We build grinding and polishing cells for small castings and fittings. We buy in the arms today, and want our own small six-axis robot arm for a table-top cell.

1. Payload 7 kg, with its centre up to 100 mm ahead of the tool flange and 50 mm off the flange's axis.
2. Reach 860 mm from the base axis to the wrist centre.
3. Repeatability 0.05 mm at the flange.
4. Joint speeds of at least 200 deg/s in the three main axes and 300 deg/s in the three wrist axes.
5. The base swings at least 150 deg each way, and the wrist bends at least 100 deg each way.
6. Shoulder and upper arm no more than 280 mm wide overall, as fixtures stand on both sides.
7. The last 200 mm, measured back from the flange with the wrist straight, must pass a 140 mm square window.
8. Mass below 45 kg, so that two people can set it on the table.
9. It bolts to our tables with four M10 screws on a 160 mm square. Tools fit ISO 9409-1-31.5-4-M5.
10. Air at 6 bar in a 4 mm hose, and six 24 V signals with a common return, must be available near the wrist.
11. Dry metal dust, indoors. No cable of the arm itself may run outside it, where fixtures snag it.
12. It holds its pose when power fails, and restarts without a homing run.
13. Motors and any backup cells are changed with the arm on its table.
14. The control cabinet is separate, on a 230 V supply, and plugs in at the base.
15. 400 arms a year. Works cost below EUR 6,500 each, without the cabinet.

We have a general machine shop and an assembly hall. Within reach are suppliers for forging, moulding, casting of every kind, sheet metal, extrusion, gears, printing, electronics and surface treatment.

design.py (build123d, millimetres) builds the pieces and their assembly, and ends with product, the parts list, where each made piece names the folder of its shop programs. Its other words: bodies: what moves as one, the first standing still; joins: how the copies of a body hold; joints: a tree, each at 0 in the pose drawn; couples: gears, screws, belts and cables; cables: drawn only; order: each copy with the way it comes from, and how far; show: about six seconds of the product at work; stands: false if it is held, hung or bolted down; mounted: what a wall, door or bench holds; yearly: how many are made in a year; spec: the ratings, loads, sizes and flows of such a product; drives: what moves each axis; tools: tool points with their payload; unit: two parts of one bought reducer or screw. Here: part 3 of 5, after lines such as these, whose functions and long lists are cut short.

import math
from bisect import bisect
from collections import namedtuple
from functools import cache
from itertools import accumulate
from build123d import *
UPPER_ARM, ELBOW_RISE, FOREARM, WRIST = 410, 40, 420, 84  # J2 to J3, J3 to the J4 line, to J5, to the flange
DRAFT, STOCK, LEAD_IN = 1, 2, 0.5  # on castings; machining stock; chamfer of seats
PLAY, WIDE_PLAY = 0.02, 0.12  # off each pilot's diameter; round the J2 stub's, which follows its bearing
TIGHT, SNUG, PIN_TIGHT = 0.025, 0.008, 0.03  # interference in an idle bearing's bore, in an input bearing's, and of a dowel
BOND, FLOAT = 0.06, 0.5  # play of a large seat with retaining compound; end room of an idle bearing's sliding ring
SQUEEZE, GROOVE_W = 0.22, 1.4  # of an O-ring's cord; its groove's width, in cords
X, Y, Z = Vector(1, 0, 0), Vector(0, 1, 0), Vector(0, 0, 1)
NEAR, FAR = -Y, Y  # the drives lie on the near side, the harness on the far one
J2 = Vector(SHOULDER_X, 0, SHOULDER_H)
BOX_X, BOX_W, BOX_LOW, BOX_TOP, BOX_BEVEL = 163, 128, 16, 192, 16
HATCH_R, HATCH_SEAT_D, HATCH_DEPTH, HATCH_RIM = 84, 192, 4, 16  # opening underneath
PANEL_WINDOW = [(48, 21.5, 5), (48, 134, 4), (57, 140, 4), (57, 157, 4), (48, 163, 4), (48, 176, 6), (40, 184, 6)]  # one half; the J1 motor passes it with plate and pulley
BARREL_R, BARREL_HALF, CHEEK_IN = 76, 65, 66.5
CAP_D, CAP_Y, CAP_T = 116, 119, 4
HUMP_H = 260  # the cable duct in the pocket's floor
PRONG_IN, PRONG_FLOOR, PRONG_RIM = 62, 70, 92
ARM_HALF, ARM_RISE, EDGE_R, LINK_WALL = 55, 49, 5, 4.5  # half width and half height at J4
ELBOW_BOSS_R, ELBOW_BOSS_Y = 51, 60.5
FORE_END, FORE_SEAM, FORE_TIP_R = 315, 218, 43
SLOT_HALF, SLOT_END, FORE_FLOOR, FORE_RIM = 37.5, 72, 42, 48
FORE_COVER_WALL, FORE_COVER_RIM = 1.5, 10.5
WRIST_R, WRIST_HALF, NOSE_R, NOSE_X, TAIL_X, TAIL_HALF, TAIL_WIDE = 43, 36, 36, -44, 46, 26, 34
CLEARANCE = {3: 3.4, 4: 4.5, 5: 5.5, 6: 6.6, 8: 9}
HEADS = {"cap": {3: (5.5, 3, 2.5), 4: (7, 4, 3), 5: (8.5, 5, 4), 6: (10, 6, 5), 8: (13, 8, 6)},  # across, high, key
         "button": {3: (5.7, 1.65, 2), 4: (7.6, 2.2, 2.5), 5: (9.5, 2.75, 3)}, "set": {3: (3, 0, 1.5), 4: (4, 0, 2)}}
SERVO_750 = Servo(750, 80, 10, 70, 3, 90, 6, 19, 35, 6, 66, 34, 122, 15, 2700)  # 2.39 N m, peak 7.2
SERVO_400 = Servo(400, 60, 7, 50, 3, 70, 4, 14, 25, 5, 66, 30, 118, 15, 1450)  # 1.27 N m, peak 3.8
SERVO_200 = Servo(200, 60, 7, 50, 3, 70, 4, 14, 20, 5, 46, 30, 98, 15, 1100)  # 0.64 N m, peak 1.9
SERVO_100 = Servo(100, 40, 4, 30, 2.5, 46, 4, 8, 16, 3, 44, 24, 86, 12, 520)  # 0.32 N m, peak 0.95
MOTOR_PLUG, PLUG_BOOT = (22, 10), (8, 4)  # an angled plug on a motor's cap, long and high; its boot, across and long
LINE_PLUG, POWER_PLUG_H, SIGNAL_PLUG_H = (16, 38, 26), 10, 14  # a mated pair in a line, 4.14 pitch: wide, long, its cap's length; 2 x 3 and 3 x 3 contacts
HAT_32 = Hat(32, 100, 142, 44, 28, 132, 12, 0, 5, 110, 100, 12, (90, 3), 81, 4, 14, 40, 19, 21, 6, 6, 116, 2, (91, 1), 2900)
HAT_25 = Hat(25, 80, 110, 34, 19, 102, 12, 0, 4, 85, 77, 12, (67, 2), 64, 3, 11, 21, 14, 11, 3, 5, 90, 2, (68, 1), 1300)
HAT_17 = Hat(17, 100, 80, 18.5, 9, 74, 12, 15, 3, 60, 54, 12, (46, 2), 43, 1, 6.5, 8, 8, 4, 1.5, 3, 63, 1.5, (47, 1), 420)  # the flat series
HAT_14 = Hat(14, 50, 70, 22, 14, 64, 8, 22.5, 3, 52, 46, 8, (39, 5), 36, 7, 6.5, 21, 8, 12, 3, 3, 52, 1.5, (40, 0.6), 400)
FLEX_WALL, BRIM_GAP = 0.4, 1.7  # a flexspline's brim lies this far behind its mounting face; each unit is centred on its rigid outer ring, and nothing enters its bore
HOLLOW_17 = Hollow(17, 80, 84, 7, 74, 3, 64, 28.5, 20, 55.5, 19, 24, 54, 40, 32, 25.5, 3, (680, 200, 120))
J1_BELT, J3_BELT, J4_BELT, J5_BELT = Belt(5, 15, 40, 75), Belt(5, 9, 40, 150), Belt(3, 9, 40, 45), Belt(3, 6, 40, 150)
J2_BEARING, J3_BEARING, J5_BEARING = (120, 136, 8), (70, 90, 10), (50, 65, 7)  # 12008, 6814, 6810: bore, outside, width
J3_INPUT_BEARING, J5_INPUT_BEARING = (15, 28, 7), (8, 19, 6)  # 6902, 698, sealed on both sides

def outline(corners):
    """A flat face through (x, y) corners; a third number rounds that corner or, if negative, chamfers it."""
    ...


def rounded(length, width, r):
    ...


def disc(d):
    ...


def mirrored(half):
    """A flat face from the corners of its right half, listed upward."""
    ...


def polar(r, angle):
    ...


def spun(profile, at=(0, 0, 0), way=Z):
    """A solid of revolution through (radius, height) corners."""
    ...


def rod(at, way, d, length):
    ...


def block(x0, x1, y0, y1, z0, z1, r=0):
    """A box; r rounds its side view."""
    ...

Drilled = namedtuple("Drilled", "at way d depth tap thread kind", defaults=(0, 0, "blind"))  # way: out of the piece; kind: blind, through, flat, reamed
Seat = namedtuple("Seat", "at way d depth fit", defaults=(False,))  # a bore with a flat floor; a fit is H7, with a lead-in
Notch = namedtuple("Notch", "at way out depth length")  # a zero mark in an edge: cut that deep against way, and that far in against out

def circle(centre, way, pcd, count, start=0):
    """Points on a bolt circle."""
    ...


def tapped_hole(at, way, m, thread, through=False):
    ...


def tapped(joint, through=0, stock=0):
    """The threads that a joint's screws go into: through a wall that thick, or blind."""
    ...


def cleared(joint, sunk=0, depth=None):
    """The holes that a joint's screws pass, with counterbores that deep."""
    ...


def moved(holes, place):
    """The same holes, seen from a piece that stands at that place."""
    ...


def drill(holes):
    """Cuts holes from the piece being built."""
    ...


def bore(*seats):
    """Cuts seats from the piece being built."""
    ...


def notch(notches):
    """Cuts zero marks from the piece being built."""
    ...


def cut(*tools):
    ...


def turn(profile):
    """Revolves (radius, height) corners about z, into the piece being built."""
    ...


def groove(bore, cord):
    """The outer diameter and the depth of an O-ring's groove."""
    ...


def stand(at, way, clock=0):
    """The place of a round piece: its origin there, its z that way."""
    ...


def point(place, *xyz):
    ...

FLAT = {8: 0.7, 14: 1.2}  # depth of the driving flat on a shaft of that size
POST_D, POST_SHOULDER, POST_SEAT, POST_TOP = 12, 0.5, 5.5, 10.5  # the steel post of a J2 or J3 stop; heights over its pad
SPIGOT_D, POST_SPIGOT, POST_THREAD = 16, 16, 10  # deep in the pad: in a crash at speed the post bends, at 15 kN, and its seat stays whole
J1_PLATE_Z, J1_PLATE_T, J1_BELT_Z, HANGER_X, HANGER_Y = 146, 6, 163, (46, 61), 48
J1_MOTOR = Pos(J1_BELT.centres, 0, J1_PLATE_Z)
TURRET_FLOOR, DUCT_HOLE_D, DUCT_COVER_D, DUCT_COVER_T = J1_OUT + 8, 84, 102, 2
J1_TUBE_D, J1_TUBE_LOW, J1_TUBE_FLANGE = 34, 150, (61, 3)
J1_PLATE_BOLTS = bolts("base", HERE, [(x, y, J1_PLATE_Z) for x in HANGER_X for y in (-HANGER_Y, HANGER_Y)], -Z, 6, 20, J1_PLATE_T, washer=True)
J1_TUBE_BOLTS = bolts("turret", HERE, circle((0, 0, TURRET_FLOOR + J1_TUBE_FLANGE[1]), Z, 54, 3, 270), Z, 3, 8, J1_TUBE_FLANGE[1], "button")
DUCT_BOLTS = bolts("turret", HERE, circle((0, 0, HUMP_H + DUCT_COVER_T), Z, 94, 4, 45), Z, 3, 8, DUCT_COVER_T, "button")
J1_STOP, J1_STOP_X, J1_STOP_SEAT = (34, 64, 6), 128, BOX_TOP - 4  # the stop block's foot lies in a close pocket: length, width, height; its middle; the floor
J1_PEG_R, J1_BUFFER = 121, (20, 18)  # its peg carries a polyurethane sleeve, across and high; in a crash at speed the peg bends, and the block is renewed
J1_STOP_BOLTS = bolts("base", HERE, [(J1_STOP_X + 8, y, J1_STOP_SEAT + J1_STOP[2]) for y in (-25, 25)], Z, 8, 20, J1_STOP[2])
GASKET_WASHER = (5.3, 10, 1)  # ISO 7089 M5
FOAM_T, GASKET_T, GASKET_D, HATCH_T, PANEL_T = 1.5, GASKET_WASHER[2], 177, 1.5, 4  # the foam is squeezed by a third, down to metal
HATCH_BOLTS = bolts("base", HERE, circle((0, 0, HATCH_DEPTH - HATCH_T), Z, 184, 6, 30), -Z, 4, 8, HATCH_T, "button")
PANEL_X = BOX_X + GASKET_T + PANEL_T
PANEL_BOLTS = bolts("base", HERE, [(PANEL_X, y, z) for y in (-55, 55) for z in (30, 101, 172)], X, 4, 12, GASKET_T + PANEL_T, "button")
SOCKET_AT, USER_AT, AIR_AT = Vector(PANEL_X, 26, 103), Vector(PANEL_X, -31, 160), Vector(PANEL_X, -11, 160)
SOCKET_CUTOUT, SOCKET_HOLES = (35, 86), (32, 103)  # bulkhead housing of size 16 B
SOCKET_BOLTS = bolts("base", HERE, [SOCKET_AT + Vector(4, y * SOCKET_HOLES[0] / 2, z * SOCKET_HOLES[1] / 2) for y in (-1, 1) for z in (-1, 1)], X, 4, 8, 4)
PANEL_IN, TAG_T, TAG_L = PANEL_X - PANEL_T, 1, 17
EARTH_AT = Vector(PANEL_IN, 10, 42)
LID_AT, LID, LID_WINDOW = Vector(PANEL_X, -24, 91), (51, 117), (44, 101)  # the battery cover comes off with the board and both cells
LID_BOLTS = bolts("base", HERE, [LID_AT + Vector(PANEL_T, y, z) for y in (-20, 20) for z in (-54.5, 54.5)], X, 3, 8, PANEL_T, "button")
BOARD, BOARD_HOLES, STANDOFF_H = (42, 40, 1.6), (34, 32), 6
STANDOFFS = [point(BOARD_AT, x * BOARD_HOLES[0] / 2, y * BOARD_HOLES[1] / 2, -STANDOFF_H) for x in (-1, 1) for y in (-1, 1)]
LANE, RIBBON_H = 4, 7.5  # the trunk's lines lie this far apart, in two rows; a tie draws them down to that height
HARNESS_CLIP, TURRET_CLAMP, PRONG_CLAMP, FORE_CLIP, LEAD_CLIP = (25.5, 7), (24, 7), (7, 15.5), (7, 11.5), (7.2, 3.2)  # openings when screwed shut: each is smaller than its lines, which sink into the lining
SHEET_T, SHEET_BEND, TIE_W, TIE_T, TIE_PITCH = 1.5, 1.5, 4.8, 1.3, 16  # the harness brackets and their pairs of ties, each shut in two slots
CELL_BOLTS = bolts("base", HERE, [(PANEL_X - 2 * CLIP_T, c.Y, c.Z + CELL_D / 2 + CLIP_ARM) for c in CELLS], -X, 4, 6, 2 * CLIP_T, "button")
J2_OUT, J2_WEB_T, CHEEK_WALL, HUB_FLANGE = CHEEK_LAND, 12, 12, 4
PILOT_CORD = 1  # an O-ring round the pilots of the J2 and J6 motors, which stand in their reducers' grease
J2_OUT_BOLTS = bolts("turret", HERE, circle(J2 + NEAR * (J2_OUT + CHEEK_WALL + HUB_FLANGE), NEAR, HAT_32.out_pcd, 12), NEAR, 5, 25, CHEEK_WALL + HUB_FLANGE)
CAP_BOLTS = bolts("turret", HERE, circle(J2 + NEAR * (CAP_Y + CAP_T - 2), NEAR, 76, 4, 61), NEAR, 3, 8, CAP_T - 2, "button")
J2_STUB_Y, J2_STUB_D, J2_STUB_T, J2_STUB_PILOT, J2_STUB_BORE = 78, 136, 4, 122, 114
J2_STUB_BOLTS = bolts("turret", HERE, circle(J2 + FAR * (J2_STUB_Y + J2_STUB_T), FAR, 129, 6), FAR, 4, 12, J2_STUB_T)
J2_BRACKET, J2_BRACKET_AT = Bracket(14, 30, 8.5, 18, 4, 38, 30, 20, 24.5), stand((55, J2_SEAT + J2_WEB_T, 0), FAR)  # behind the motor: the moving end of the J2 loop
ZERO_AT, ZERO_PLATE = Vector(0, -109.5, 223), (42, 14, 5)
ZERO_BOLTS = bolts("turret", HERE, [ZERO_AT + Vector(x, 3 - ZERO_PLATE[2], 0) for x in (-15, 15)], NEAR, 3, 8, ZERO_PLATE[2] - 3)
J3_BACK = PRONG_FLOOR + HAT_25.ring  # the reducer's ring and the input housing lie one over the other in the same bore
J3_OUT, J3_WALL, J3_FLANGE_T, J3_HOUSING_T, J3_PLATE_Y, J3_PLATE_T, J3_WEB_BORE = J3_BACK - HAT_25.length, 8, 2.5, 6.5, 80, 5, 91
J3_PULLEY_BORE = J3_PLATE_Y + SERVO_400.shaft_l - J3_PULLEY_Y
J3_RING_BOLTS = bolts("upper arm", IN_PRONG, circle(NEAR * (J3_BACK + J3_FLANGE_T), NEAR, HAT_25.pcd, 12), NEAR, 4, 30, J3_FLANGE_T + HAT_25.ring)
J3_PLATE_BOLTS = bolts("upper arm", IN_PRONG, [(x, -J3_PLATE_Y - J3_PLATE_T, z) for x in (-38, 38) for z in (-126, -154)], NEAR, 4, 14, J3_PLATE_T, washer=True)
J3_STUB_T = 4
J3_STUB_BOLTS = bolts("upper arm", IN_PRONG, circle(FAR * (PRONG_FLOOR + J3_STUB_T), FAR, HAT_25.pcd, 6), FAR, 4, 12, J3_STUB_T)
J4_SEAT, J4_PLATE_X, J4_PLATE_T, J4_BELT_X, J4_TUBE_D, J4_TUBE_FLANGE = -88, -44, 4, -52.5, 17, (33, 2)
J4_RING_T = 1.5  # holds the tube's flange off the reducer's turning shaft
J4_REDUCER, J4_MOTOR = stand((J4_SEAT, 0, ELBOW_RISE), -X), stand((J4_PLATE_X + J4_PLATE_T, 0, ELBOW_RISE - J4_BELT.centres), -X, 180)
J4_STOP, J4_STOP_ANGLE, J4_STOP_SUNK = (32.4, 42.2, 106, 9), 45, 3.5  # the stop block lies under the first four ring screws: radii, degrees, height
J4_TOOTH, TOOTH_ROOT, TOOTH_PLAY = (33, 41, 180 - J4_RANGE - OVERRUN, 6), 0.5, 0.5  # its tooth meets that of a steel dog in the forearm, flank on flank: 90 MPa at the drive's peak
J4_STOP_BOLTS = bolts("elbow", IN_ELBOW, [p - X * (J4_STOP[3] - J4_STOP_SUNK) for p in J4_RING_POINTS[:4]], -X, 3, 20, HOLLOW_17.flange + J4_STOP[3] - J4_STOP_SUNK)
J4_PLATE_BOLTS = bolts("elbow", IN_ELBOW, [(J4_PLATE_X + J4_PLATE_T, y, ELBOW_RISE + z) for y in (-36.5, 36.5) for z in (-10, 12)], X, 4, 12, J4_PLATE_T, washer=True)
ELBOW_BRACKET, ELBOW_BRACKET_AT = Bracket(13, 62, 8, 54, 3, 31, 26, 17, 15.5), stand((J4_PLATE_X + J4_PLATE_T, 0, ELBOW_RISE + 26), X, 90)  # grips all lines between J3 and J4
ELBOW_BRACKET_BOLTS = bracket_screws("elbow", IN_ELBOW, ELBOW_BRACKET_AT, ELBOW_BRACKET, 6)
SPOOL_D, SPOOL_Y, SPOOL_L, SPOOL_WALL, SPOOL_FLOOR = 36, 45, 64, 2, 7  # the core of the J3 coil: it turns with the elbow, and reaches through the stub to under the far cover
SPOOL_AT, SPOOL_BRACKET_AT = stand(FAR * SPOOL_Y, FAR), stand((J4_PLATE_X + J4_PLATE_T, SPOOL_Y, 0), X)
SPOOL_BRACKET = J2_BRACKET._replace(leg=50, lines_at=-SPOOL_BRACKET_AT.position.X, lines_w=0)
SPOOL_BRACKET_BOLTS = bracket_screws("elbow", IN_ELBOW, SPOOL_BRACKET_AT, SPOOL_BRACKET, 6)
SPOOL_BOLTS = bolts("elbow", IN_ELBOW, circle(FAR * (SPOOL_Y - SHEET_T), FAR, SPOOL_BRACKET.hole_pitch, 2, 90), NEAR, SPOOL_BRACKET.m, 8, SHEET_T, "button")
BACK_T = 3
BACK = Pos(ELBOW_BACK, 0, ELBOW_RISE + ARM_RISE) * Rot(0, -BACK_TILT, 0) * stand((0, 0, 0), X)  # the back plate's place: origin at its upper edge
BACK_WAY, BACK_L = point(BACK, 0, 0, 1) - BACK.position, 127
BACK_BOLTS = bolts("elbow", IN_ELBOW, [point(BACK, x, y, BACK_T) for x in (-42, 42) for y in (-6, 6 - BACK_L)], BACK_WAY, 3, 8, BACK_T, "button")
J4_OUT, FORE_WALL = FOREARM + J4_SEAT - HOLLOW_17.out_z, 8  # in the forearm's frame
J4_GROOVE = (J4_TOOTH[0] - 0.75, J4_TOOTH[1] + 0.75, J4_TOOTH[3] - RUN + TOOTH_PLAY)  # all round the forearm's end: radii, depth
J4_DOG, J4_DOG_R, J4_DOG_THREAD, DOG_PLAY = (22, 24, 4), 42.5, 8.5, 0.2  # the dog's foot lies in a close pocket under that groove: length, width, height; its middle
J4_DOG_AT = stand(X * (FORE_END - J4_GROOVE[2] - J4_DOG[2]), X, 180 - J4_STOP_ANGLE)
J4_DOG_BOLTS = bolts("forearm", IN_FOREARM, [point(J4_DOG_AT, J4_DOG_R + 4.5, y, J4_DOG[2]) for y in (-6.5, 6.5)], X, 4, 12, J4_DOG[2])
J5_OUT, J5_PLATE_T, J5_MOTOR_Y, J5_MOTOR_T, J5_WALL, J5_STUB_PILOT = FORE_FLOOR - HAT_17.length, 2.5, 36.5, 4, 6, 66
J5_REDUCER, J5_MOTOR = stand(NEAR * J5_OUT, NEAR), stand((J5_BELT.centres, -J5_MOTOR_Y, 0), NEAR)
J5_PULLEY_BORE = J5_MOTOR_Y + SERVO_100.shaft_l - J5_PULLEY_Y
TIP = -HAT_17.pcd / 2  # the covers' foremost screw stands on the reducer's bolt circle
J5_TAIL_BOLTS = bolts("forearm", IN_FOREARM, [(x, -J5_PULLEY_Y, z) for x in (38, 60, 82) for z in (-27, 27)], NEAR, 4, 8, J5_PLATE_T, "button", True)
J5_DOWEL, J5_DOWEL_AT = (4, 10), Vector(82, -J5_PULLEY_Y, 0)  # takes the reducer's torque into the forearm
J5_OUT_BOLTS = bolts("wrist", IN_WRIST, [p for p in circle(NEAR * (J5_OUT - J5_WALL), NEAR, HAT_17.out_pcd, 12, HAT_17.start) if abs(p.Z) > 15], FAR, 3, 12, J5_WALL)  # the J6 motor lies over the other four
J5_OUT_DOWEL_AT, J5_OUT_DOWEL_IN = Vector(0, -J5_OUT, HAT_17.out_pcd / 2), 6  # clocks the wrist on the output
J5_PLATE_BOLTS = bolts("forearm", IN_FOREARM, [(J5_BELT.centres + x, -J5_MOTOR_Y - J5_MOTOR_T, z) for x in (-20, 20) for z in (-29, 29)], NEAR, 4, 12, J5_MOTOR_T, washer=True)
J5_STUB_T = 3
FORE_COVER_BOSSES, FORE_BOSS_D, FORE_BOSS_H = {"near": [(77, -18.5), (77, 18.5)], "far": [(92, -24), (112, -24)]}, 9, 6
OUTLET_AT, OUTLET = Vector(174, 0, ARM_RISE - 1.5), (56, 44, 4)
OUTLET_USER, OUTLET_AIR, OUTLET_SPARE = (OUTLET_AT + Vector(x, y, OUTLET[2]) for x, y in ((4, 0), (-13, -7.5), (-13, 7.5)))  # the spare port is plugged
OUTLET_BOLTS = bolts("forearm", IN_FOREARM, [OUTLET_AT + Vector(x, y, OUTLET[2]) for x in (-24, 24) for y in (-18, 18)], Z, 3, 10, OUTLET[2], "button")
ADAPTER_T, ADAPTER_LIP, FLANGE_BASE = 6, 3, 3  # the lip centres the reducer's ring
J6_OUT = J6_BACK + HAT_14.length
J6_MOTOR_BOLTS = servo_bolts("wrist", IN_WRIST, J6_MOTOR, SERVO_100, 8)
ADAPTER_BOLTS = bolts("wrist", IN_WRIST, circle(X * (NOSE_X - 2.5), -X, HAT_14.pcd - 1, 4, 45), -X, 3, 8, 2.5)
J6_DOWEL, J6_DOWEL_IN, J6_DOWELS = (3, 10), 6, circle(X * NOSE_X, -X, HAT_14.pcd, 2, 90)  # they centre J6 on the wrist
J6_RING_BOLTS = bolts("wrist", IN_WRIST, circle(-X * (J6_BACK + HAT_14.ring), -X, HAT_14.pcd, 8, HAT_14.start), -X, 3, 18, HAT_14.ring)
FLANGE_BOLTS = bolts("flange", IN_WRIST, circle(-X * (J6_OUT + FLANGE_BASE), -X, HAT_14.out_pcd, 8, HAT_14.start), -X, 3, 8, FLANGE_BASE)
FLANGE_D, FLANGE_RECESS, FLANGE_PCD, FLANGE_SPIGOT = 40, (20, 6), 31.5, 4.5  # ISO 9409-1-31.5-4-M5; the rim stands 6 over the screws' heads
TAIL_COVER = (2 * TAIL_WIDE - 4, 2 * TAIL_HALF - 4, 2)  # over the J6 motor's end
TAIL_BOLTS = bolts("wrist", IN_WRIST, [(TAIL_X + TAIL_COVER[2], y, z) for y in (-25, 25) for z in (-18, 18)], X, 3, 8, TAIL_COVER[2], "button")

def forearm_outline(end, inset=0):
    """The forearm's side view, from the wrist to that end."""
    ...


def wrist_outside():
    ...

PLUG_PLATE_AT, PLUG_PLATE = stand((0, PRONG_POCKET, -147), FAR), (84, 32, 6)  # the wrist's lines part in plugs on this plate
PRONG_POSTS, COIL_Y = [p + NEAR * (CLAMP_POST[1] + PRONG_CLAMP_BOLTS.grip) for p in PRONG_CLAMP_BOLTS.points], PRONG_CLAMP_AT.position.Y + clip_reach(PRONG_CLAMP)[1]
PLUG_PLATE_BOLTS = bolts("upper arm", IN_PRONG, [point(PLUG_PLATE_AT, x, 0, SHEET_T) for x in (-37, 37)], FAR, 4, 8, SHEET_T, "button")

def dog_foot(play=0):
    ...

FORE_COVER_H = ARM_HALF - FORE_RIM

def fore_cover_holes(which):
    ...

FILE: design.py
def fore_cover_pocket():
    with BuildSketch() as room:
        add(forearm_outline(FORE_SEAM - 6, FORE_COVER_RIM))
        fillet(room.vertices().group_by(Axis.X)[-1], 8)
    return room.sketch.face()


def fore_cover(which):
    with BuildPart() as cover:
        extrude(forearm_outline(FORE_SEAM - 0.8), amount=FORE_COVER_H, dir=Z)
        fillet([e for e in cover.faces().sort_by(Axis.Z)[-1].edges() if e.center().X < FORE_SEAM - 1], EDGE_R)
        extrude(fore_cover_pocket(), amount=FORE_COVER_H - FORE_COVER_WALL, dir=Z, mode=Mode.SUBTRACT)
        with BuildSketch(Plane.XY.offset(FORE_COVER_H)):
            with Locations(*FORE_COVER_BOSSES[which]):
                Circle(FORE_BOSS_D / 2)
        extrude(amount=FORE_BOSS_H)
        drill(fore_cover_holes(which))
    return cover.part


def make_belt_cover():
    return fore_cover("near")


def make_cable_cover():
    return fore_cover("far")


# ================================================================ wrist body
CHANNEL, CHANNEL_CORED = SERVO_100.frame / 2 + 1, SERVO_100.frame + 1  # milled round the motor's flange and body; cored across, behind them
FLANGE_POCKET_L, BODY_POCKET_L, LEAD_GROOVE = 9.5, SERVO_100.stator + 1, (29.5, 11)  # the groove's roof and half width
WRIST_SEATS = {"near": [Seat(NEAR * WRIST_HALF, NEAR, HAT_17.od + 1, WRIST_HALF - FORE_FLOOR + HAT_17.ring + 0.5), Seat(NEAR * (FORE_FLOOR - HAT_17.ring - 0.5), NEAR, HAT_17.out, FORE_FLOOR - HAT_17.ring - 0.5 - J5_OUT, True)],
               "far": [Seat(FAR * WRIST_HALF, FAR, J5_BEARING[1] + PLAY, J5_BEARING[2] + FLOAT, True)]}
WRIST_HOLES = [*(h._replace(at=h.at - h.way * J5_WALL, way=-h.way) for h in cleared(J5_OUT_BOLTS)), *tapped(ADAPTER_BOLTS),
               *(Drilled(p, -X, J6_DOWEL[0] - PIN_TIGHT, J6_DOWEL_IN, kind="reamed") for p in J6_DOWELS),
               *(Drilled(p + FAR * 4, FAR, 6.2, 4, kind="flat") for p in J5_OUT_BOLTS.points), *tapped(TAIL_BOLTS),
               Drilled(J5_OUT_DOWEL_AT, NEAR, J6_DOWEL[0] - PIN_TIGHT, J5_WALL + STOCK, kind="reamed")]
WRIST_NOTCHES = [Notch(Z * WRIST_R + FAR * WRIST_HALF, FAR, Z, 5, 2)]


def motor_pockets():
    """The J6 motor's two milled pockets in the nose, each with its depth."""
    c, corner = CHANNEL, (CHANNEL + 1) * math.sqrt(2) - CHANNEL
    body = mirrored([(corner, -c, 9.5), (c, -corner, 9.5), (c, corner, 9.5), (corner, c, 9.5)])
    return [(Plane.YZ.offset(NOSE_X) * face, depth) for face, depth in ((body, BODY_POCKET_L), (rounded(2 * c, 2 * c, 3.5), FLANGE_POCKET_L))]


@cache
def wrist_room():
    """The J6 motor's channel, with a groove for its leads, and the bore through which the J5 screws are driven."""
    roof, half = LEAD_GROOVE
    with BuildPart() as room:
        with BuildSketch(Plane.YZ.offset(NOSE_X - 20)):
            Circle(CHANNEL - STOCK)
            add(outline([(0, -half), (roof, -half, 3), (roof, half, 3), (0, half)]))
        extrude(amount=TAIL_X - NOSE_X + 40)
        add(rod(X * (NOSE_X + BODY_POCKET_L - 1), X, CHANNEL_CORED, TAIL_X + 20))
        add(rod(NEAR * (J5_OUT - J5_WALL - 1), FAR, J5_BEARING[1] - 2 * STOCK, 80))
    return room.part


def make_wrist_body():
    with BuildPart() as wrist:
        add(wrist_outside())
        cut(wrist_room(), block(-60, NOSE_X, -50, 50, -50, 50), block(TAIL_X, 60, -50, 50, -50, 50), *(block(-60, 60, y * WRIST_HALF, y * 50, -50, 50) for y in (-1, 1)))
        cut(*(Solid.extrude(face, X * depth) for face, depth in motor_pockets()))
        bore(*WRIST_SEATS["near"], *WRIST_SEATS["far"])
        drill(WRIST_HOLES)
        notch(WRIST_NOTCHES)
    return wrist.part


def turned(profile, holes=(), notches=()):
    with BuildPart() as piece:
        turn(profile)
        drill(holes)
        notch(notches)
    return piece.part


def fit(d):
    """The radius of a pilot that slips into a bore of that size."""
    return (d - PLAY) / 2


C = -LEAD_IN  # a chamfered corner
J1_TUBE_AT = Pos(0, 0, TURRET_FLOOR)
J1_TUBE = [(J1_TUBE_D / 2 - 2, J1_TUBE_LOW - TURRET_FLOOR, C), (J1_TUBE_D / 2, J1_TUBE_LOW - TURRET_FLOOR, C), (J1_TUBE_D / 2, 0), (J1_TUBE_FLANGE[0] / 2, 0),
           (J1_TUBE_FLANGE[0] / 2, J1_TUBE_FLANGE[1], C), (J1_TUBE_D / 2 - 2, J1_TUBE_FLANGE[1], 4)]
J1_TUBE_HOLES = moved(cleared(J1_TUBE_BOLTS), J1_TUBE_AT)


def make_j1_cable_tube():
    return turned(J1_TUBE, J1_TUBE_HOLES)


J4_RING_AT = stand(X * J4_OUT, -X)
J4_TUBE_AT = J4_RING_AT * Pos(0, 0, J4_RING_T)  # its flange is shut in between that ring and the forearm
J4_TUBE_L, J4_TUBE_BORE = J4_PLATE_X + J4_PLATE_T + 3 - J4_SEAT + HOLLOW_17.out_z + J4_RING_T, 14.5
J4_TUBE = [(J4_TUBE_BORE / 2, -J4_TUBE_L, -0.3), (J4_TUBE_D / 2, -J4_TUBE_L, -0.3), (J4_TUBE_D / 2, 0), (J4_TUBE_FLANGE[0] / 2 - 0.05, 0),
           (J4_TUBE_FLANGE[0] / 2 - 0.05, J4_TUBE_FLANGE[1], C), (J4_TUBE_BORE / 2, J4_TUBE_FLANGE[1], 1.5)]


def make_j4_cable_tube():
    return turned(J4_TUBE)


SPOOL_LINES_R, SPOOL_TURN = (SPOOL_D + LANE) / 2, 23  # the inner row on the spool; the lines' quarter turn on it, from the coil into the stub
SPOOL_TIE_AT = Rot(0, -math.degrees((SPOOL_TURN + TIE_W / 2) / SPOOL_LINES_R), 0) * Pos(0, COIL_Y, 0)  # the moving end of the J3 coil, in the elbow's frame: z points at it
STUB_TIE_Y, TIE_HOLE_D = COIL_Y - SPOOL_TURN - TIE_W / 2, 5.5  # a second tie keeps the lines off the stub's bore
SPOOL = [(0, 0), (SPOOL_D / 2, 0, C), (SPOOL_D / 2, SPOOL_L, C), (SPOOL_D / 2 - SPOOL_WALL, SPOOL_L, C), (SPOOL_D / 2 - SPOOL_WALL, SPOOL_FLOOR), (0, SPOOL_FLOOR)]
SPOOL_HOLES = moved([*tapped(SPOOL_BOLTS, SPOOL_FLOOR),
                     *moved([Drilled(Vector(0, way * (PRONG_CLAMP[1] + TIE_T) / 2, SPOOL_D / 2), Z, TIE_HOLE_D, 2 * SPOOL_WALL, kind="through") for way in (-1, 1)], SPOOL_TIE_AT.inverse())], SPOOL_AT)


def make_j3_cable_spool():
    return turned(SPOOL, SPOOL_HOLES)


HUB_AT, HUB_D, HUB_BORE, HUB_H = stand(J2 + NEAR * J2_OUT, NEAR), 84, 68, CAP_Y - J2_OUT  # centres J2 in the cheek, and shuts its grease room
HUB_PILOT, HUB_IN = HAT_32.recess[0], HAT_32.recess[1] - FLOAT  # its end stays clear of the recess's floor, so that the screws clamp the cheek alone
HUB_ORING, HUB_ORING_Z = (86, 2), CHEEK_WALL / 2  # seals the pilot in the cheek's bore
HUB_GROOVE = (HUB_PILOT / 2 - groove(*HUB_ORING)[1], HUB_ORING_Z - GROOVE_W * HUB_ORING[1] / 2, HUB_ORING_Z + GROOVE_W * HUB_ORING[1] / 2)  # root radius, from, to
PLUG_M, PLUG_L, PLUG_RING, HUB_FLOOR = 16, 12, (16.2, 20, 1.5), 9  # DIN 908 plug on a DIN 7603 ring: the way to the wave generator's screw, and for grease
SHOULDER_HUB = [(0, -HUB_IN), (fit(HUB_PILOT), -HUB_IN, C), (fit(HUB_PILOT), CHEEK_WALL), (HAT_32.out / 2, CHEEK_WALL), (HAT_32.out / 2, CHEEK_WALL + HUB_FLANGE, C), (HUB_D / 2, CHEEK_WALL + HUB_FLANGE),
                (HUB_D / 2, HUB_H, C), (HUB_BORE / 2, HUB_H, C), (HUB_BORE / 2, 16), (27, HUB_FLOOR), (0, HUB_FLOOR)]
HUB_PORT = tapped_hole(Z * HUB_FLOOR, Z, PLUG_M, PLUG_L, True)
HUB_HOLES = moved([*cleared(J2_OUT_BOLTS, depth=HUB_FLANGE), *tapped(CAP_BOLTS)], HUB_AT)


def make_shoulder_hub():
    root, low, high = HUB_GROOVE
    with BuildPart() as hub:
        turn(SHOULDER_HUB)
        cut(spun([(root, low), (HUB_PILOT, low), (HUB_PILOT, high), (root, high)]))
        drill([*HUB_HOLES, HUB_PORT])
    return hub.part


CAP_AT = stand(J2 + NEAR * CAP_Y, NEAR)
SHOULDER_CAP = [(0, -3), (HUB_BORE / 2 - 0.1, -3, C), (HUB_BORE / 2 - 0.1, 0), (CAP_D / 2, 0), (CAP_D / 2, CAP_T, 3), (0, CAP_T)]
CAP_HOLES = moved(cleared(CAP_BOLTS, 2), CAP_AT)


def make_shoulder_cap():
    return turned(SHOULDER_CAP, CAP_HOLES)


def stub(flange_d, flange_t, pilot_d, pilot_l, shoulder_d, shoulder_l, bearing, inside, sliding=False):
    """A hollow stub for a joint's idle bearing: its flange stands on z = 0, and the harness passes through it."""
    end, seat, shoulder_l = -shoulder_l - bearing[2], (bearing[0] + (-2 * PLAY if sliding else TIGHT)) / 2, shoulder_l - FLOAT * sliding
    step = [(shoulder_d / 2, -shoulder_l), (shoulder_d / 2, -pilot_l), (fit(pilot_d), -pilot_l, C)] if shoulder_d < pilot_d else [(fit(pilot_d), -shoulder_l, C)]
    return [(inside / 2, end, -1), (seat, end, C), (seat, -shoulder_l), *step, (fit(pilot_d), 0), (flange_d / 2, 0), (flange_d / 2, flange_t, C), (inside / 2, flange_t, 2)]


J2_STUB_AT, J3_STUB_AT, J5_STUB_AT = stand(J2 + FAR * J2_STUB_Y, FAR), stand(FAR * PRONG_FLOOR, FAR), stand(FAR * FORE_FLOOR, FAR)
J2_STUB = stub(J2_STUB_D, J2_STUB_T, J2_STUB_PILOT, 0, J2_STUB_PILOT, J2_STUB_Y - BARREL_HALF, J2_BEARING, J2_STUB_BORE, sliding=True)
J3_STUB = stub(HAT_25.od - 0.6, J3_STUB_T, J3_WEB_BORE, PRONG_FLOOR - PRONG_IN, J3_BEARING[0] + 5, PRONG_FLOOR - ELBOW_BOSS_Y, J3_BEARING, J3_BEARING[0] - 7)
J5_STUB = stub(HAT_17.od - 0.4, J5_STUB_T, J5_STUB_PILOT, FORE_FLOOR - SLOT_HALF, J5_BEARING[0] + 4, FORE_FLOOR - WRIST_HALF, J5_BEARING, J5_BEARING[0] - 6)
J2_STUB_HOLES, J3_STUB_HOLES = moved(cleared(J2_STUB_BOLTS), J2_STUB_AT), moved(cleared(J3_STUB_BOLTS), J3_STUB_AT)
J5_STUB_HOLES = [Drilled(p, Z, CLEARANCE[3], J5_STUB_T, kind="through") for p in circle(Z * J5_STUB_T, Z, HAT_17.pcd, 6)]


def make_j2_stub():
    return turned(J2_STUB, J2_STUB_HOLES)


def make_j3_stub():
    return turned(J3_STUB, J3_STUB_HOLES)


def make_j5_stub():
    return turned(J5_STUB, J5_STUB_HOLES)


def input_seats(hat, flange_t, bearing):
    """An input housing stands on its reducer's back. Gives where its hub ends and where the rib between its bearings starts and ends."""
    low = hat.hub_top - hat.length
    return low, low + bearing[2], flange_t - bearing[2]


J3_HOUSING_AT, J3_HUB_D, J3_WEB_D, J3_BORE = stand(NEAR * J3_BACK, NEAR), 38, 92, J3_INPUT_BEARING[1] + PLAY
J3_LOW, J3_RIB_LOW, J3_RIB_TOP = input_seats(HAT_25, J3_HOUSING_T, J3_INPUT_BEARING)
J3_HOUSING = [(J3_BORE / 2, J3_LOW, C), (J3_HUB_D / 2, J3_LOW, C), (J3_HUB_D / 2, 0), (fit(HAT_25.od - PLAY), 0, -0.3), (fit(HAT_25.od - PLAY), J3_FLANGE_T), (J3_WEB_D / 2, J3_FLANGE_T),
              (J3_WEB_D / 2, J3_HOUSING_T, C), (J3_BORE / 2, J3_HOUSING_T, C), (J3_BORE / 2, J3_RIB_TOP), (J3_BORE / 2 - 2, J3_RIB_TOP),
              (J3_BORE / 2 - 2, J3_RIB_LOW), (J3_BORE / 2, J3_RIB_LOW)]
J3_HOUSING_HOLES = moved(cleared(J3_RING_BOLTS, depth=J3_FLANGE_T), J3_HOUSING_AT)


def make_j3_input_housing():
    return turned(J3_HOUSING, J3_HOUSING_HOLES)


Shaft = namedtuple("Shaft", "profile holes flats d")


def input_shaft(hat, flange_t, bearing, collar, pulley_bore, m, thread, both=True):
    """A shaft in its housing's coordinates: a collar between the bearings, a flat at each end, and a tapped hole in the wave generator's end or in both."""
    (low, rib_low, rib_top), end, top, r, seat = input_seats(hat, flange_t, bearing), hat.shaft_end - hat.length, flange_t + pulley_bore, fit(hat.bore), (bearing[0] + SNUG) / 2
    stepped = bearing[0] > hat.bore
    r = r if stepped else seat
    inner, outer = ([(r, low + 0.1), (seat, low + 0.1, -0.3)], [(seat, flange_t - 0.1, -0.3), (r, flange_t - 0.1)]) if stepped else ([], [])
    profile = [(0, end), (r, end, -0.3), *inner, (seat, rib_low), (collar / 2, rib_low), (collar / 2, rib_top), (seat, rib_top), *outer, (r, top, -0.3), (0, top)]
    return Shaft(profile, [tapped_hole(Z * end, -Z, m, thread), tapped_hole(Z * top, Z, m, thread)][:1 + both], [(end, low + 0.1), (top, flange_t - 0.1)], hat.bore)


J3_SHAFT = input_shaft(HAT_25, J3_HOUSING_T, J3_INPUT_BEARING, 18, J3_PULLEY_BORE, 5, 9.5)
J5_SHAFT = input_shaft(HAT_17, J5_PLATE_T, J5_INPUT_BEARING, 10, J5_PULLEY_BORE, 3, 5.5, both=False)


def flatted(shaft):
    with BuildPart() as piece:
        turn(shaft.profile)
        cut(*(block(shaft.d / 2 - FLAT[shaft.d], shaft.d, -shaft.d, shaft.d, *sorted(span)) for span in shaft.flats))
        drill(shaft.holes)
    return piece.part


def make_j3_input_shaft():
    return flatted(J3_SHAFT)


def make_j5_input_shaft():
    return flatted(J5_SHAFT)


ADAPTER_AT = stand(X * NOSE_X, -X)
ADAPTER_GROOVE = groove(SERVO_100.pilot, PILOT_CORD)
ADAPTER = [(SERVO_100.pilot / 2, ADAPTER_GROOVE[1]), (ADAPTER_GROOVE[0] / 2, ADAPTER_GROOVE[1]), (ADAPTER_GROOVE[0] / 2, 0),
           (NOSE_R, 0, C), (NOSE_R, ADAPTER_T + ADAPTER_LIP), (HAT_14.od / 2, ADAPTER_T + ADAPTER_LIP, -0.3), (HAT_14.od / 2, ADAPTER_T), (SERVO_100.pilot / 2, ADAPTER_T, C)]
ADAPTER_NOTCHES = [Notch(Vector(-NOSE_R, 0, ADAPTER_T + ADAPTER_LIP), Z, -X, 4.5, 2)]
ADAPTER_HOLES = moved([*tapped(J6_MOTOR_BOLTS, ADAPTER_T), *tapped(J6_RING_BOLTS, ADAPTER_T), *cleared(ADAPTER_BOLTS, ADAPTER_T - ADAPTER_BOLTS.grip),
                       Drilled(J6_DOWELS[0] - X * ADAPTER_T, -X, J6_DOWEL[0], ADAPTER_T, kind="reamed")], ADAPTER_AT)
DOWEL_SLOT = (4, J6_DOWEL[0] + PLAY)  # the second dowel stands in a slot that points at the first: it sets the angle only


def dowel_slot():
    at = point(ADAPTER_AT.inverse(), *J6_DOWELS[1])
    with BuildSketch() as slot:
        with Locations(at):
            SlotOverall(*DOWEL_SLOT, rotation=math.degrees(math.atan2(at.Y, at.X)))
    return slot.sketch.face()


def make_j6_motor_adapter():
    with BuildPart() as adapter:
        add(turned(ADAPTER, ADAPTER_HOLES, ADAPTER_NOTCHES))
        extrude(dowel_slot(), amount=ADAPTER_T, dir=Z, mode=Mode.SUBTRACT)
    return adapter.part


FLANGE_AT, FLANGE_H = stand(-X * J6_OUT, -X), WRIST - J6_OUT
TOOL_FLANGE = [(0, -FLANGE_SPIGOT), (fit(HAT_14.recess[0]), -FLANGE_SPIGOT, C), (fit(HAT_14.recess[0]), 0), (HAT_14.out / 2, 0), (HAT_14.out / 2, FLANGE_BASE, -0.3), (fit(FLANGE_D), FLANGE_BASE),
               (fit(FLANGE_D), FLANGE_H, C), (FLANGE_RECESS[0] / 2, FLANGE_H, C), (FLANGE_RECESS[0] / 2, FLANGE_H - FLANGE_RECESS[1]), (0, FLANGE_H - FLANGE_RECESS[1])]
FLANGE_HOLES = [*moved(cleared(FLANGE_BOLTS), FLANGE_AT), *(tapped_hole(p, Z, 5, 8) for p in circle(Z * FLANGE_H, Z, FLANGE_PCD, 4, 45)),
                Drilled(Vector(0, -FLANGE_PCD / 2, FLANGE_H), Z, 5, 7, kind="reamed")]
FLANGE_NOTCHES = [Notch(Vector(-HAT_14.out / 2, 0, FLANGE_BASE), Z, -X, FLANGE_BASE + 0.3, 2)]


def make_tool_flange():
    return turned(TOOL_FLANGE, FLANGE_HOLES, FLANGE_NOTCHES)


POST_HEAD_D = HEADS["cap"][5][0] + 0.7

STOP_POST = [(0, -POST_SPIGOT), (fit(SPIGOT_D), -POST_SPIGOT, C), (fit(SPIGOT_D), POST_SHOULDER), (POST_D / 2, POST_SHOULDER), (POST_D / 2, POST_TOP, C), (0, POST_TOP)]
POST_HOLES = [Drilled(Z * POST_TOP, Z, POST_HEAD_D, POST_TOP - POST_SEAT, kind="flat"), Drilled(Z * POST_TOP, Z, CLEARANCE[5], POST_TOP + POST_SPIGOT, kind="through")]


def make_stop_post():
    return turned(STOP_POST, POST_HOLES)


# ================================================================ milled pieces
J5_HOUSING_AT, J5_HUB_D = stand(NEAR * FORE_FLOOR, NEAR), 25  # its round end and the reducer's ring lie in the same bore
J5_LOW, J5_RIB_LOW, J5_RIB_TOP = input_seats(HAT_17, J5_PLATE_T, J5_INPUT_BEARING)
J5_HOUSING_SEATS = [Seat(Z * J5_PLATE_T, Z, J5_INPUT_BEARING[1] + PLAY, J5_INPUT_BEARING[2], True), Seat(Z * J5_LOW, -Z, J5_INPUT_BEARING[1] + PLAY, J5_INPUT_BEARING[2], True),
                    Seat(Z * J5_RIB_TOP, Z, J5_INPUT_BEARING[1] - 2, J5_RIB_TOP - J5_RIB_LOW)]
J5_HOUSING_HOLES = [*(Drilled(p, Z, CLEARANCE[3], J5_PLATE_T, kind="through") for p in circle(Z * J5_PLATE_T, Z, HAT_17.pcd, 12, HAT_17.start)), tapped_hole((TIP, 0, J5_PLATE_T), Z, 3, J5_PLATE_T, True),
                    *moved([*cleared(J5_TAIL_BOLTS), Drilled(J5_DOWEL_AT, NEAR, J5_DOWEL[0], J5_PLATE_T, kind="reamed")], J5_HOUSING_AT)]


def j5_housing_outline():
    r, half, end = fit(HAT_17.od), 32, J5_TAIL_BOLTS.points[-1].X + 6
    x = math.sqrt(r * r - half * half)
    tail = outline([(x, -half), (end, -half, 6), (end, half, 6), (x, half)])
    face = Face(Wire([Edge.make_three_point_arc((x, half), (-r, 0), (x, -half)), *(e for e in tail.edges() if e.center().X > x + 1)]))
    return face.fillet_2d(12, [v for v in face.vertices() if abs(v.X - x) < 0.01])


def make_j5_input_housing():
    with BuildPart() as housing:
        extrude(j5_housing_outline(), amount=J5_PLATE_T, dir=Z)
        with BuildSketch():
            Circle(J5_HUB_D / 2)
        extrude(amount=J5_LOW)
        bore(*J5_HOUSING_SEATS)
        drill(J5_HOUSING_HOLES)
    return housing.part


Pad = namedtuple("Pad", "length width height r holes peg", defaults=(None,))  # peg: where it stands along the length, across, high
J1_STOP_AT, ZERO_PLATE_AT = Pos(J1_STOP_X, 0, J1_STOP_SEAT), stand(ZERO_AT, NEAR)
J1_STOP_PAD = Pad(*J1_STOP, 5.5, moved(cleared(J1_STOP_BOLTS), J1_STOP_AT), (J1_PEG_R - J1_STOP_X, POST_D, J1_BUFFER[1] + 1))
ZERO_PAD = Pad(*ZERO_PLATE, 6, moved(cleared(ZERO_BOLTS, 3), ZERO_PLATE_AT))


def pad(sizes):
    with BuildPart() as piece:
        with BuildSketch():
            RectangleRounded(sizes.length, sizes.width, sizes.r)
        extrude(amount=sizes.height)
        if sizes.peg:
            x, d, height = sizes.peg
            add(spun([(0, 0), (d / 2, 0), (d / 2, height, C), (0, height)], (x, 0, sizes.height)))
        drill(sizes.holes)
    return piece.part


def make_j1_stop_block():
    return pad(J1_STOP_PAD)


def make_zero_plate():
    return pad(ZERO_PAD)


Dog = namedtuple("Dog", "foot height rise holes")  # the two halves of the J4 stop, each with its origin on the axis
J4_STOP_AT = J4_REDUCER * Rot(0, 0, J4_STOP_ANGLE) * Pos(0, 0, HOLLOW_17.flange)


def sector(inner, outer, angle, r):
    """A piece of a ring about x, with rounded corners."""
    (a, b, c), (d, e, f) = ([polar(radius, k * angle / 2) for k in (-1, 0, 1)] for radius in (outer, inner))
    face = Face(Wire([Edge.make_three_point_arc(a, b, c), Edge.make_line(c, f), Edge.make_three_point_arc(f, e, d), Edge.make_line(d, a)]))
    return face.fillet_2d(r, face.vertices())


def j4_tooth():
    """Its flanks point at the axis."""
    inner, outer, angle, _ = J4_TOOTH
    return outline([(r, way * r * math.tan(math.radians(angle / 2)), 0.8) for r, way in ((inner, -1), (outer, -1), (outer, 1), (inner, 1))])


def j4_stop_block():
    return Dog(sector(*J4_STOP[:3], 2), J4_STOP[3], J4_TOOTH[3], moved(cleared(J4_STOP_BOLTS, J4_STOP_SUNK, J4_STOP[3] - J4_STOP_SUNK), J4_STOP_AT))


def j4_stop_dog():
    return Dog(dog_foot(), J4_DOG[2], J4_GROOVE[2], moved(cleared(J4_DOG_BOLTS), J4_DOG_AT))


def dog(sizes):
    with BuildPart() as piece:
        extrude(sizes.foot, amount=sizes.height, dir=Z)
        extrude(Plane.XY.offset(sizes.height) * j4_tooth(), amount=sizes.rise, dir=Z)
        fillet(piece.faces().filter_by(Plane.XY).sort_by(Axis.Z)[1].inner_wires()[0].edges(), TOOTH_ROOT)
        drill(sizes.holes)
    return piece.part


def make_j4_stop_block():
    return dog(j4_stop_block())


def make_j4_stop_dog():
    return dog(j4_stop_dog())


Sheet = namedtuple("Sheet", "face thickness taps", defaults=((),))
TRAVEL, HOOK_D = 4, 6  # of a motor plate in its slots, to tighten the belt; the hole by which a spring balance pulls J1's


def flat(place, joint):
    """A joint's screws as points of a sheet at that place."""
    return [tuple(h.at)[:2] for h in moved(cleared(joint), place)]


def pierced(shape, *holes, slots=None):
    """A sheet's outline less round holes (points, diameter) and slots (points, width, angle)."""
    with BuildSketch() as sheet:
        add(shape)
        for points, d in holes:
            with Locations(*points):
                Circle(d / 2, mode=Mode.SUBTRACT)
        if slots:
            with Locations(*slots[0]):
                SlotCenterToCenter(TRAVEL, slots[1], slots[2], mode=Mode.SUBTRACT)
    return sheet.sketch.face()


def plate(sheet):
    with BuildPart() as piece:
        extrude(sheet.face, amount=sheet.thickness, dir=Z)
        drill(sheet.taps)
    return piece.part


HATCH_AT, DUCT_COVER_AT = Pos(0, 0, HATCH_DEPTH - HATCH_T), Pos(0, 0, HUMP_H)
PANEL_AT, BATTERY_COVER_AT = stand((PANEL_IN, 0, 0), X), stand(LID_AT, X)
J3_PLATE_AT = stand((0, -J3_PLATE_Y, -J3_BELT.centres), NEAR)
J4_PLATE_AT = stand(J4_MOTOR.position - X * J4_PLATE_T, X)
OUTLET_PLATE_AT, TAIL_COVER_AT = Pos(OUTLET_AT), stand(X * TAIL_X, X)


def bottom_plate():
    return Sheet(pierced(disc(HATCH_SEAT_D - 0.6), (flat(HATCH_AT, HATCH_BOLTS), CLEARANCE[4])), HATCH_T)


def bottom_gasket():
    return Sheet(pierced(disc(GASKET_D - 0.6), ([(0, 0)], 2 * HATCH_R)), FOAM_T)


def panel_outline(hole_d):
    w, top = BOX_W / 2 - 1, BOX_TOP - 1.5
    face = outline([(-w, BOX_LOW + 0.5, 3), (w, BOX_LOW + 0.5, 3), (w, top - BOX_BEVEL, 3), (w - BOX_BEVEL, top, 3), (BOX_BEVEL - w, top, 3), (-w, top - BOX_BEVEL, 3)])
    return pierced(face, (flat(PANEL_AT, PANEL_BOLTS), hole_d))


def rear_panel():
    taps = [*tapped(SOCKET_BOLTS, PANEL_T), *tapped(LID_BOLTS, PANEL_T), *(tapped_hole((PANEL_X, p.Y, p.Z), X, m, PANEL_T, True) for p, m in ((EARTH_AT, 4), (USER_AT, 16), (AIR_AT, 10)))]
    windows = [Pos(at.Y, at.Z) * rounded(*size, r) for at, size, r in ((SOCKET_AT, SOCKET_CUTOUT, 3), (LID_AT, LID_WINDOW, 2))]
    return Sheet((panel_outline(CLEARANCE[4]) - windows).faces()[0], PANEL_T, moved(taps, PANEL_AT))


def battery_cover():
    taps = [tapped_hole((PANEL_X + PANEL_T, p.Y, p.Z), X, m, PANEL_T, True) for points, m in ((STANDOFFS, 3), (CELL_BOLTS.points, 4)) for p in points]
    return Sheet(rounded(*LID, 4), PANEL_T, moved([*taps, *cleared(LID_BOLTS)], BATTERY_COVER_AT))


def panel_gasket():
    return Sheet((panel_outline(GASKET_WASHER[1] + 0.4) - mirrored(PANEL_WINDOW)).faces()[0], FOAM_T)  # a washer in each hole takes the screw's force


def duct_cover():
    return Sheet(pierced(disc(DUCT_COVER_D), (flat(DUCT_COVER_AT, DUCT_BOLTS), CLEARANCE[3])), DUCT_COVER_T)


def motor_plate(shape, place, servo, thickness, holding, angle, *holes):
    """A plate on a motor's pilot, slotted along the belt."""
    taps = [tapped_hole(p, Z, servo.m, thickness, True) for p in circle(Z * thickness, Z, servo.pcd, 4, 45)]
    return Sheet(pierced(shape, ([(0, 0)], servo.pilot + 0.4), *holes, slots=(flat(place, holding), CLEARANCE[holding.m], angle)), thickness, taps)


def j1_motor_plate():
    shape = outline([(-42, -56, 5), (-2, -56, 5), (12, -42, 5), (42, -42, 6), (42, -14, 5), (54, -8, 5), (54, 8, 5), (42, 14, 5), (42, 42, 6), (12, 42, 5), (-2, 56, 5), (-42, 56, 5)])
    return motor_plate(shape, J1_MOTOR, SERVO_750, J1_PLATE_T, J1_PLATE_BOLTS, 0, ([(46, 0)], HOOK_D))


def j4_tube_ring():
    return Sheet(pierced(disc(J4_TUBE_FLANGE[0] - 0.4), ([(0, 0)], HOLLOW_17.shaft + 2)), J4_RING_T)


def j3_motor_plate():
    return motor_plate(outline([(-44, 32, 5), (-44, -7, 5), (-29, -31, 5), (29, -31, 5), (44, -7, 5), (44, 32, 5)]), J3_PLATE_AT, SERVO_400, J3_PLATE_T, J3_PLATE_BOLTS, 90)


def j4_motor_plate():
    """Forked, so that it comes off the harness and leaves the belt in view. Its far side is wider, and carries the spool's bracket."""
    near, far = ([(31, -31, 4), (31, flare, 3), (42.5, flare + 6, 3), (42.5, 67, 3), (22.5, 67, 2), (22.5, 32, 6)] for flare in (22, -17))
    shape = outline([*far, *((-x, *rest) for x, *rest in near[::-1])])
    sheet = motor_plate(shape, J4_PLATE_AT, SERVO_200, J4_PLATE_T, J4_PLATE_BOLTS, 90)
    return sheet._replace(taps=[*sheet.taps, *moved([*tapped(ELBOW_BRACKET_BOLTS, J4_PLATE_T), *tapped(SPOOL_BRACKET_BOLTS, J4_PLATE_T)], J4_PLATE_AT)])


def j5_motor_plate():
    return motor_plate(rounded(62, 72, 6), J5_MOTOR, SERVO_100, J5_MOTOR_T, J5_PLATE_BOLTS, 0)


def elbow_back_plate():
    return Sheet(pierced(Pos(0, -BACK_L / 2) * rounded(2 * ARM_HALF - 3, BACK_L, 3), (flat(BACK, BACK_BOLTS), CLEARANCE[3])), BACK_T)


def outlet_plate():
    taps = [tapped_hole(p, Z, m, OUTLET[2], True) for p, m in ((OUTLET_USER, 16), (OUTLET_AIR, 10), (OUTLET_SPARE, 10))]
    return Sheet(rounded(*OUTLET[:2], 4), OUTLET[2], moved([*taps, *cleared(OUTLET_BOLTS)], OUTLET_PLATE_AT))


def wrist_tail_cover():
    return Sheet(pierced(rounded(*TAIL_COVER[:2], 4), (flat(TAIL_COVER_AT, TAIL_BOLTS), CLEARANCE[3])), TAIL_COVER[2])


def make_wrist_tail_cover():
    return plate(wrist_tail_cover())


def make_bottom_plate():
    return plate(bottom_plate())


def make_bottom_gasket():
    return plate(bottom_gasket())


def make_rear_panel():
    return plate(rear_panel())


def make_battery_cover():
    return plate(battery_cover())


def make_j4_tube_ring():
    return plate(j4_tube_ring())


def make_panel_gasket():
    return plate(panel_gasket())


def make_duct_cover():
    return plate(duct_cover())


def make_j1_motor_plate():
    return plate(j1_motor_plate())


def make_j3_motor_plate():
    return plate(j3_motor_plate())


def make_j4_motor_plate():
    return plate(j4_motor_plate())


def make_j5_motor_plate():
    return plate(j5_motor_plate())


def make_elbow_back_plate():
    return plate(elbow_back_plate())


def make_outlet_plate():
    return plate(outlet_plate())


TIE_GROOVE, TIE_SLOT = 0.6, (2, TIE_W + 1, 0.4)  # round a plug's cap; in a sheet
PLUG_PITCH = LINE_PLUG[0] + 2
PLUG_XS = [(k - 1) * PLUG_PITCH - LANE / 2 for k in range(3)]  # three pairs of plugs, each in its own tie; J4's leads pass beside them
BEND_K = 0.38
BEND_ALLOWANCE, BEND_OUT = math.pi / 2 * (SHEET_BEND + BEND_K * SHEET_T), SHEET_BEND + SHEET_T


def tie_slots(width):
    """Four closed slots, for two ties round lines that wide, which run along y."""
    return [place * rounded(*TIE_SLOT) for place in GridLocations(width + TIE_SLOT[0], TIE_PITCH, 2, 2).local_locations]


def plug_plate():
    slots = [Pos(PLUG_XS[0] + (k - 0.5) * PLUG_PITCH, 0) * rounded(TIE_SLOT[0] + 2 * TIE_GROOVE, *TIE_SLOT[1:]) for k in range(4)]
    return Sheet(pierced((rounded(*PLUG_PLATE) - slots).faces()[0], (flat(PLUG_PLATE_AT, PLUG_PLATE_BOLTS), CLEARANCE[4])), SHEET_T)


def make_plug_plate():
    return plate(plug_plate())


def bracket_foot(b, end=-BEND_OUT, r=0):
    """A bracket's foot, and the strip that goes on from it to that end."""
    half = [(-b.foot, b.foot_w / 2, 2), *[(-BEND_OUT - 1, b.foot_w / 2, 2), (-BEND_OUT - 1, b.leg_w / 2)] * (b.foot_w > b.leg_w), (end, b.leg_w / 2, r)]
    return pierced(outline([*half, *((x, -y, *rest) for x, y, *rest in half[::-1])]), ([(-b.hole_in, way * b.hole_pitch / 2) for way in (-1, 1)], CLEARANCE[b.m]))


def leg_openings(b):
    """The slots for a bracket's ties, or the holes for its spool's screws."""
    return tie_slots(b.lines_w) if b.lines_w else [Pos(0, way * b.hole_pitch / 2) * disc(CLEARANCE[b.m]) for way in (-1, 1)]


def bracket_blank(b):
    shift = BEND_ALLOWANCE - 2 * BEND_OUT
    return Sheet((bracket_foot(b, b.leg + shift, 2) - [Pos(b.lines_at + shift, 0) * slot for slot in leg_openings(b)]).faces()[0], SHEET_T)


def bracket(b):
    slots = [Pos(b.lines_at, 0) * slot for slot in leg_openings(b)]
    with BuildPart() as angle:
        extrude(bracket_foot(b), amount=SHEET_T, dir=Z)
        revolve(angle.faces().sort_by(Axis.X)[-1], Axis((-BEND_OUT, 0, BEND_OUT), -Y), 90)
        with BuildSketch(Plane((0, 0, 0), x_dir=Z, z_dir=-X)):
            add(outline([(BEND_OUT, -b.leg_w / 2), (b.leg, -b.leg_w / 2, 2), (b.leg, b.leg_w / 2, 2), (BEND_OUT, b.leg_w / 2)]))
            add(slots, mode=Mode.SUBTRACT)
        extrude(amount=SHEET_T)
    return angle.part


def make_j2_harness_bracket():
    return bracket(J2_BRACKET)


def make_elbow_harness_bracket():
    return bracket(ELBOW_BRACKET)


def make_j3_spool_bracket():
    return bracket(SPOOL_BRACKET)


BOARD_HOLE_D = 3.2
BOARD_PLUGS = {"J1": (-1, 12.5), "J2": (-1, -12.5), "J3": (-12, 0)}  # the two cells, and the encoders' backup line


def make_battery_board():
    with BuildPart() as board:
        with BuildSketch():
            Rectangle(*BOARD[:2])
            with GridLocations(*BOARD_HOLES, 2, 2):
                Circle(BOARD_HOLE_D / 2, mode=Mode.SUBTRACT)
        extrude(amount=BOARD[2])
    return board.part


def shaft_shape(d, z0, z1, play=0):
    """A motor shaft's driving end, or the bore that takes it: a flat on the small sizes, a 6 x 6 parallel key to DIN 6885 (h9 in JS9) on the largest, both toward x."""
    round_bar = rod(Z * z0, Z, d, z1 - z0) if play else spun([(0, z0), (fit(d), z0), (fit(d), z1, C), (0, z1)])
    key = [(-3 - play, z0), (3 + play, z0), (3 + play, z1 - (not play), 2.5 * (not play)), (-3 - play, z1 - (not play), 2.5 * (not play))]
    return round_bar - block(d / 2 - FLAT[d] + play, d, -d, d, z0 - 1, z1 + 1) if d in FLAT else round_bar + Solid.extrude(Plane.YZ * outline(key), X * (d / 2 + 2.5 + 5 * play))


def make_servo_stator(s):
    """The wound body with its flange; the flange's face lies on z = 0."""
    with BuildPart() as stator:
        with BuildSketch():
            Rectangle(s.frame, s.frame)
            Circle(s.pcd / 2 + s.m + 0.5, mode=Mode.INTERSECT)
            with PolarLocations(s.pcd / 2, 4, 45):
                Circle(CLEARANCE[s.m] / 2, mode=Mode.SUBTRACT)
        extrude(amount=-s.flange)
        with BuildSketch(Plane.XY.offset(-s.flange)):
            Rectangle(s.frame, s.frame)
            Rectangle(s.pcd - HEADS["cap"][s.m][0] - 1, s.pcd - HEADS["cap"][s.m][0] - 1, rotation=45, mode=Mode.INTERSECT)
        extrude(amount=s.flange - s.stator)
        add(spun([(0, 0), (fit(s.pilot), 0), (fit(s.pilot), s.pilot_h, -0.3), (0, s.pilot_h)]))
        cut(rod(Z * 5, -Z, s.shaft + 0.2, s.stator + 6), rod(-Z * (s.flange + 2), -Z, s.frame / 2 + 1, s.stator - s.flange - 6))
    return stator.part


def make_servo_rotor(s):
    with BuildPart() as rotor:
        r, magnets, top, low = fit(s.shaft), s.frame / 4, -s.flange - 2.2, 4.2 - s.stator
        turn([(0, 6 - s.length), (r, 6 - s.length), (r, low), (magnets, low), (magnets, top), (r, top), (r, s.pilot_h + 1), (0, s.pilot_h + 1)])
        add(shaft_shape(s.shaft, s.pilot_h + 1, s.shaft_l))
        cut(rod(Z * s.shaft_l, -Z, s.end_m, 2 * s.end_m + 1))
    return rotor.part


def make_servo_brake(s):
    r = s.pcd / 2 - HEADS["cap"][s.m][0] / 2 - 1
    return turned([(s.shaft / 2 + 0.1, -s.stator - s.brake), (min(r, s.frame / 2 - 2), -s.stator - s.brake, C), (min(r, s.frame / 2 - 2), -s.stator), (s.shaft / 2 + 0.1, -s.stator)])


LEADS_R, LEAD_OUTLET = 19.6, (7, 9)  # flying leads lie on the brake; their moulded outlets, across and long


def plug_at(s, encoder):
    """Where the power and brake lead, or the encoder lead, leaves a motor's plug or outlet toward the flange."""
    way = -1 if encoder else 1
    if s.plug_w:
        return Vector(s.frame / 2 - 1 + MOTOR_PLUG[1] / 2, way * (s.plug_w + 1) / 2, 2 - s.length + MOTOR_PLUG[0] + PLUG_BOOT[1])
    return Vector(LEADS_R, way * 4.5, -s.stator - s.brake)


def make_servo_encoder(s):
    """The encoder's cap, with both keyed plugs on their sockets, or with the outlets of its flying leads."""
    wide, (long, high) = s.plug_w, MOTOR_PLUG
    with BuildPart() as cap:
        top = -s.stator - s.brake
        turn([(0, -s.length), (0.38 * s.frame, -s.length, 2), (0.38 * s.frame, top), (s.shaft / 2 + 0.1, top), (s.shaft / 2 + 0.1, 5.5 - s.length), (0, 5.5 - s.length)])
        for p in (plug_at(s, False), plug_at(s, True)):
            if s.plug_w:
                back = p.Z - PLUG_BOOT[1] - long
                add(block(0.2 * s.frame, p.X, p.Y - wide / 2 + 1, p.Y + wide / 2 - 1, back + 1, back + wide))
                add(block(p.X - high / 2, p.X + high / 2, p.Y - wide / 2, p.Y + wide / 2, back, back + long, 2))
                add(rod(p, -Z, PLUG_BOOT[0], PLUG_BOOT[1] + 2))
            else:
                d, length = LEAD_OUTLET
                add(block(0.3 * s.frame, p.X, p.Y - d / 2 + 1, p.Y + d / 2 - 1, top - length + 1, top - 1))
                add(spun([(0, 0), (d / 2 - 1, 0), (d / 2, 3), (d / 2, length, 2), (0, length)], p, -Z))
    return cap.part


def make_hat_ring(h):
    """A hat unit's outer ring with its flexspline; the output's face lies on z = 0."""
    with BuildPart() as ring:
        r, low, back = h.teeth_d / 2, h.length - h.ring, h.length - 2.7
        wide, deep = groove(h.oring, h.cord)
        seal = [(wide / 2, h.length), (wide / 2, h.length - deep), (h.oring / 2, h.length - deep), (h.oring / 2, h.length)]
        brim = [(h.oring / 2 - 1, h.length), (h.oring / 2 - 1, h.length - BRIM_GAP), (r - FLEX_WALL, h.length - BRIM_GAP)]
        turn([(r - FLEX_WALL, h.cam_z), (r, h.cam_z), (r, back), (h.out / 2 + 0.2, back), (h.out / 2 + 0.2, low), (fit(h.od), low, C), (fit(h.od), h.length, -0.3), *seal, *brim])
        with Locations((0, 0, h.length)):
            with PolarLocations(h.pcd / 2, h.count, h.start):
                Hole((h.m if h is HAT_17 else CLEARANCE[h.m]) / 2, h.ring)
    return ring.part


def hat_thread(h):
    return {3: 7, 4: 10, 5: 11}[h.m]
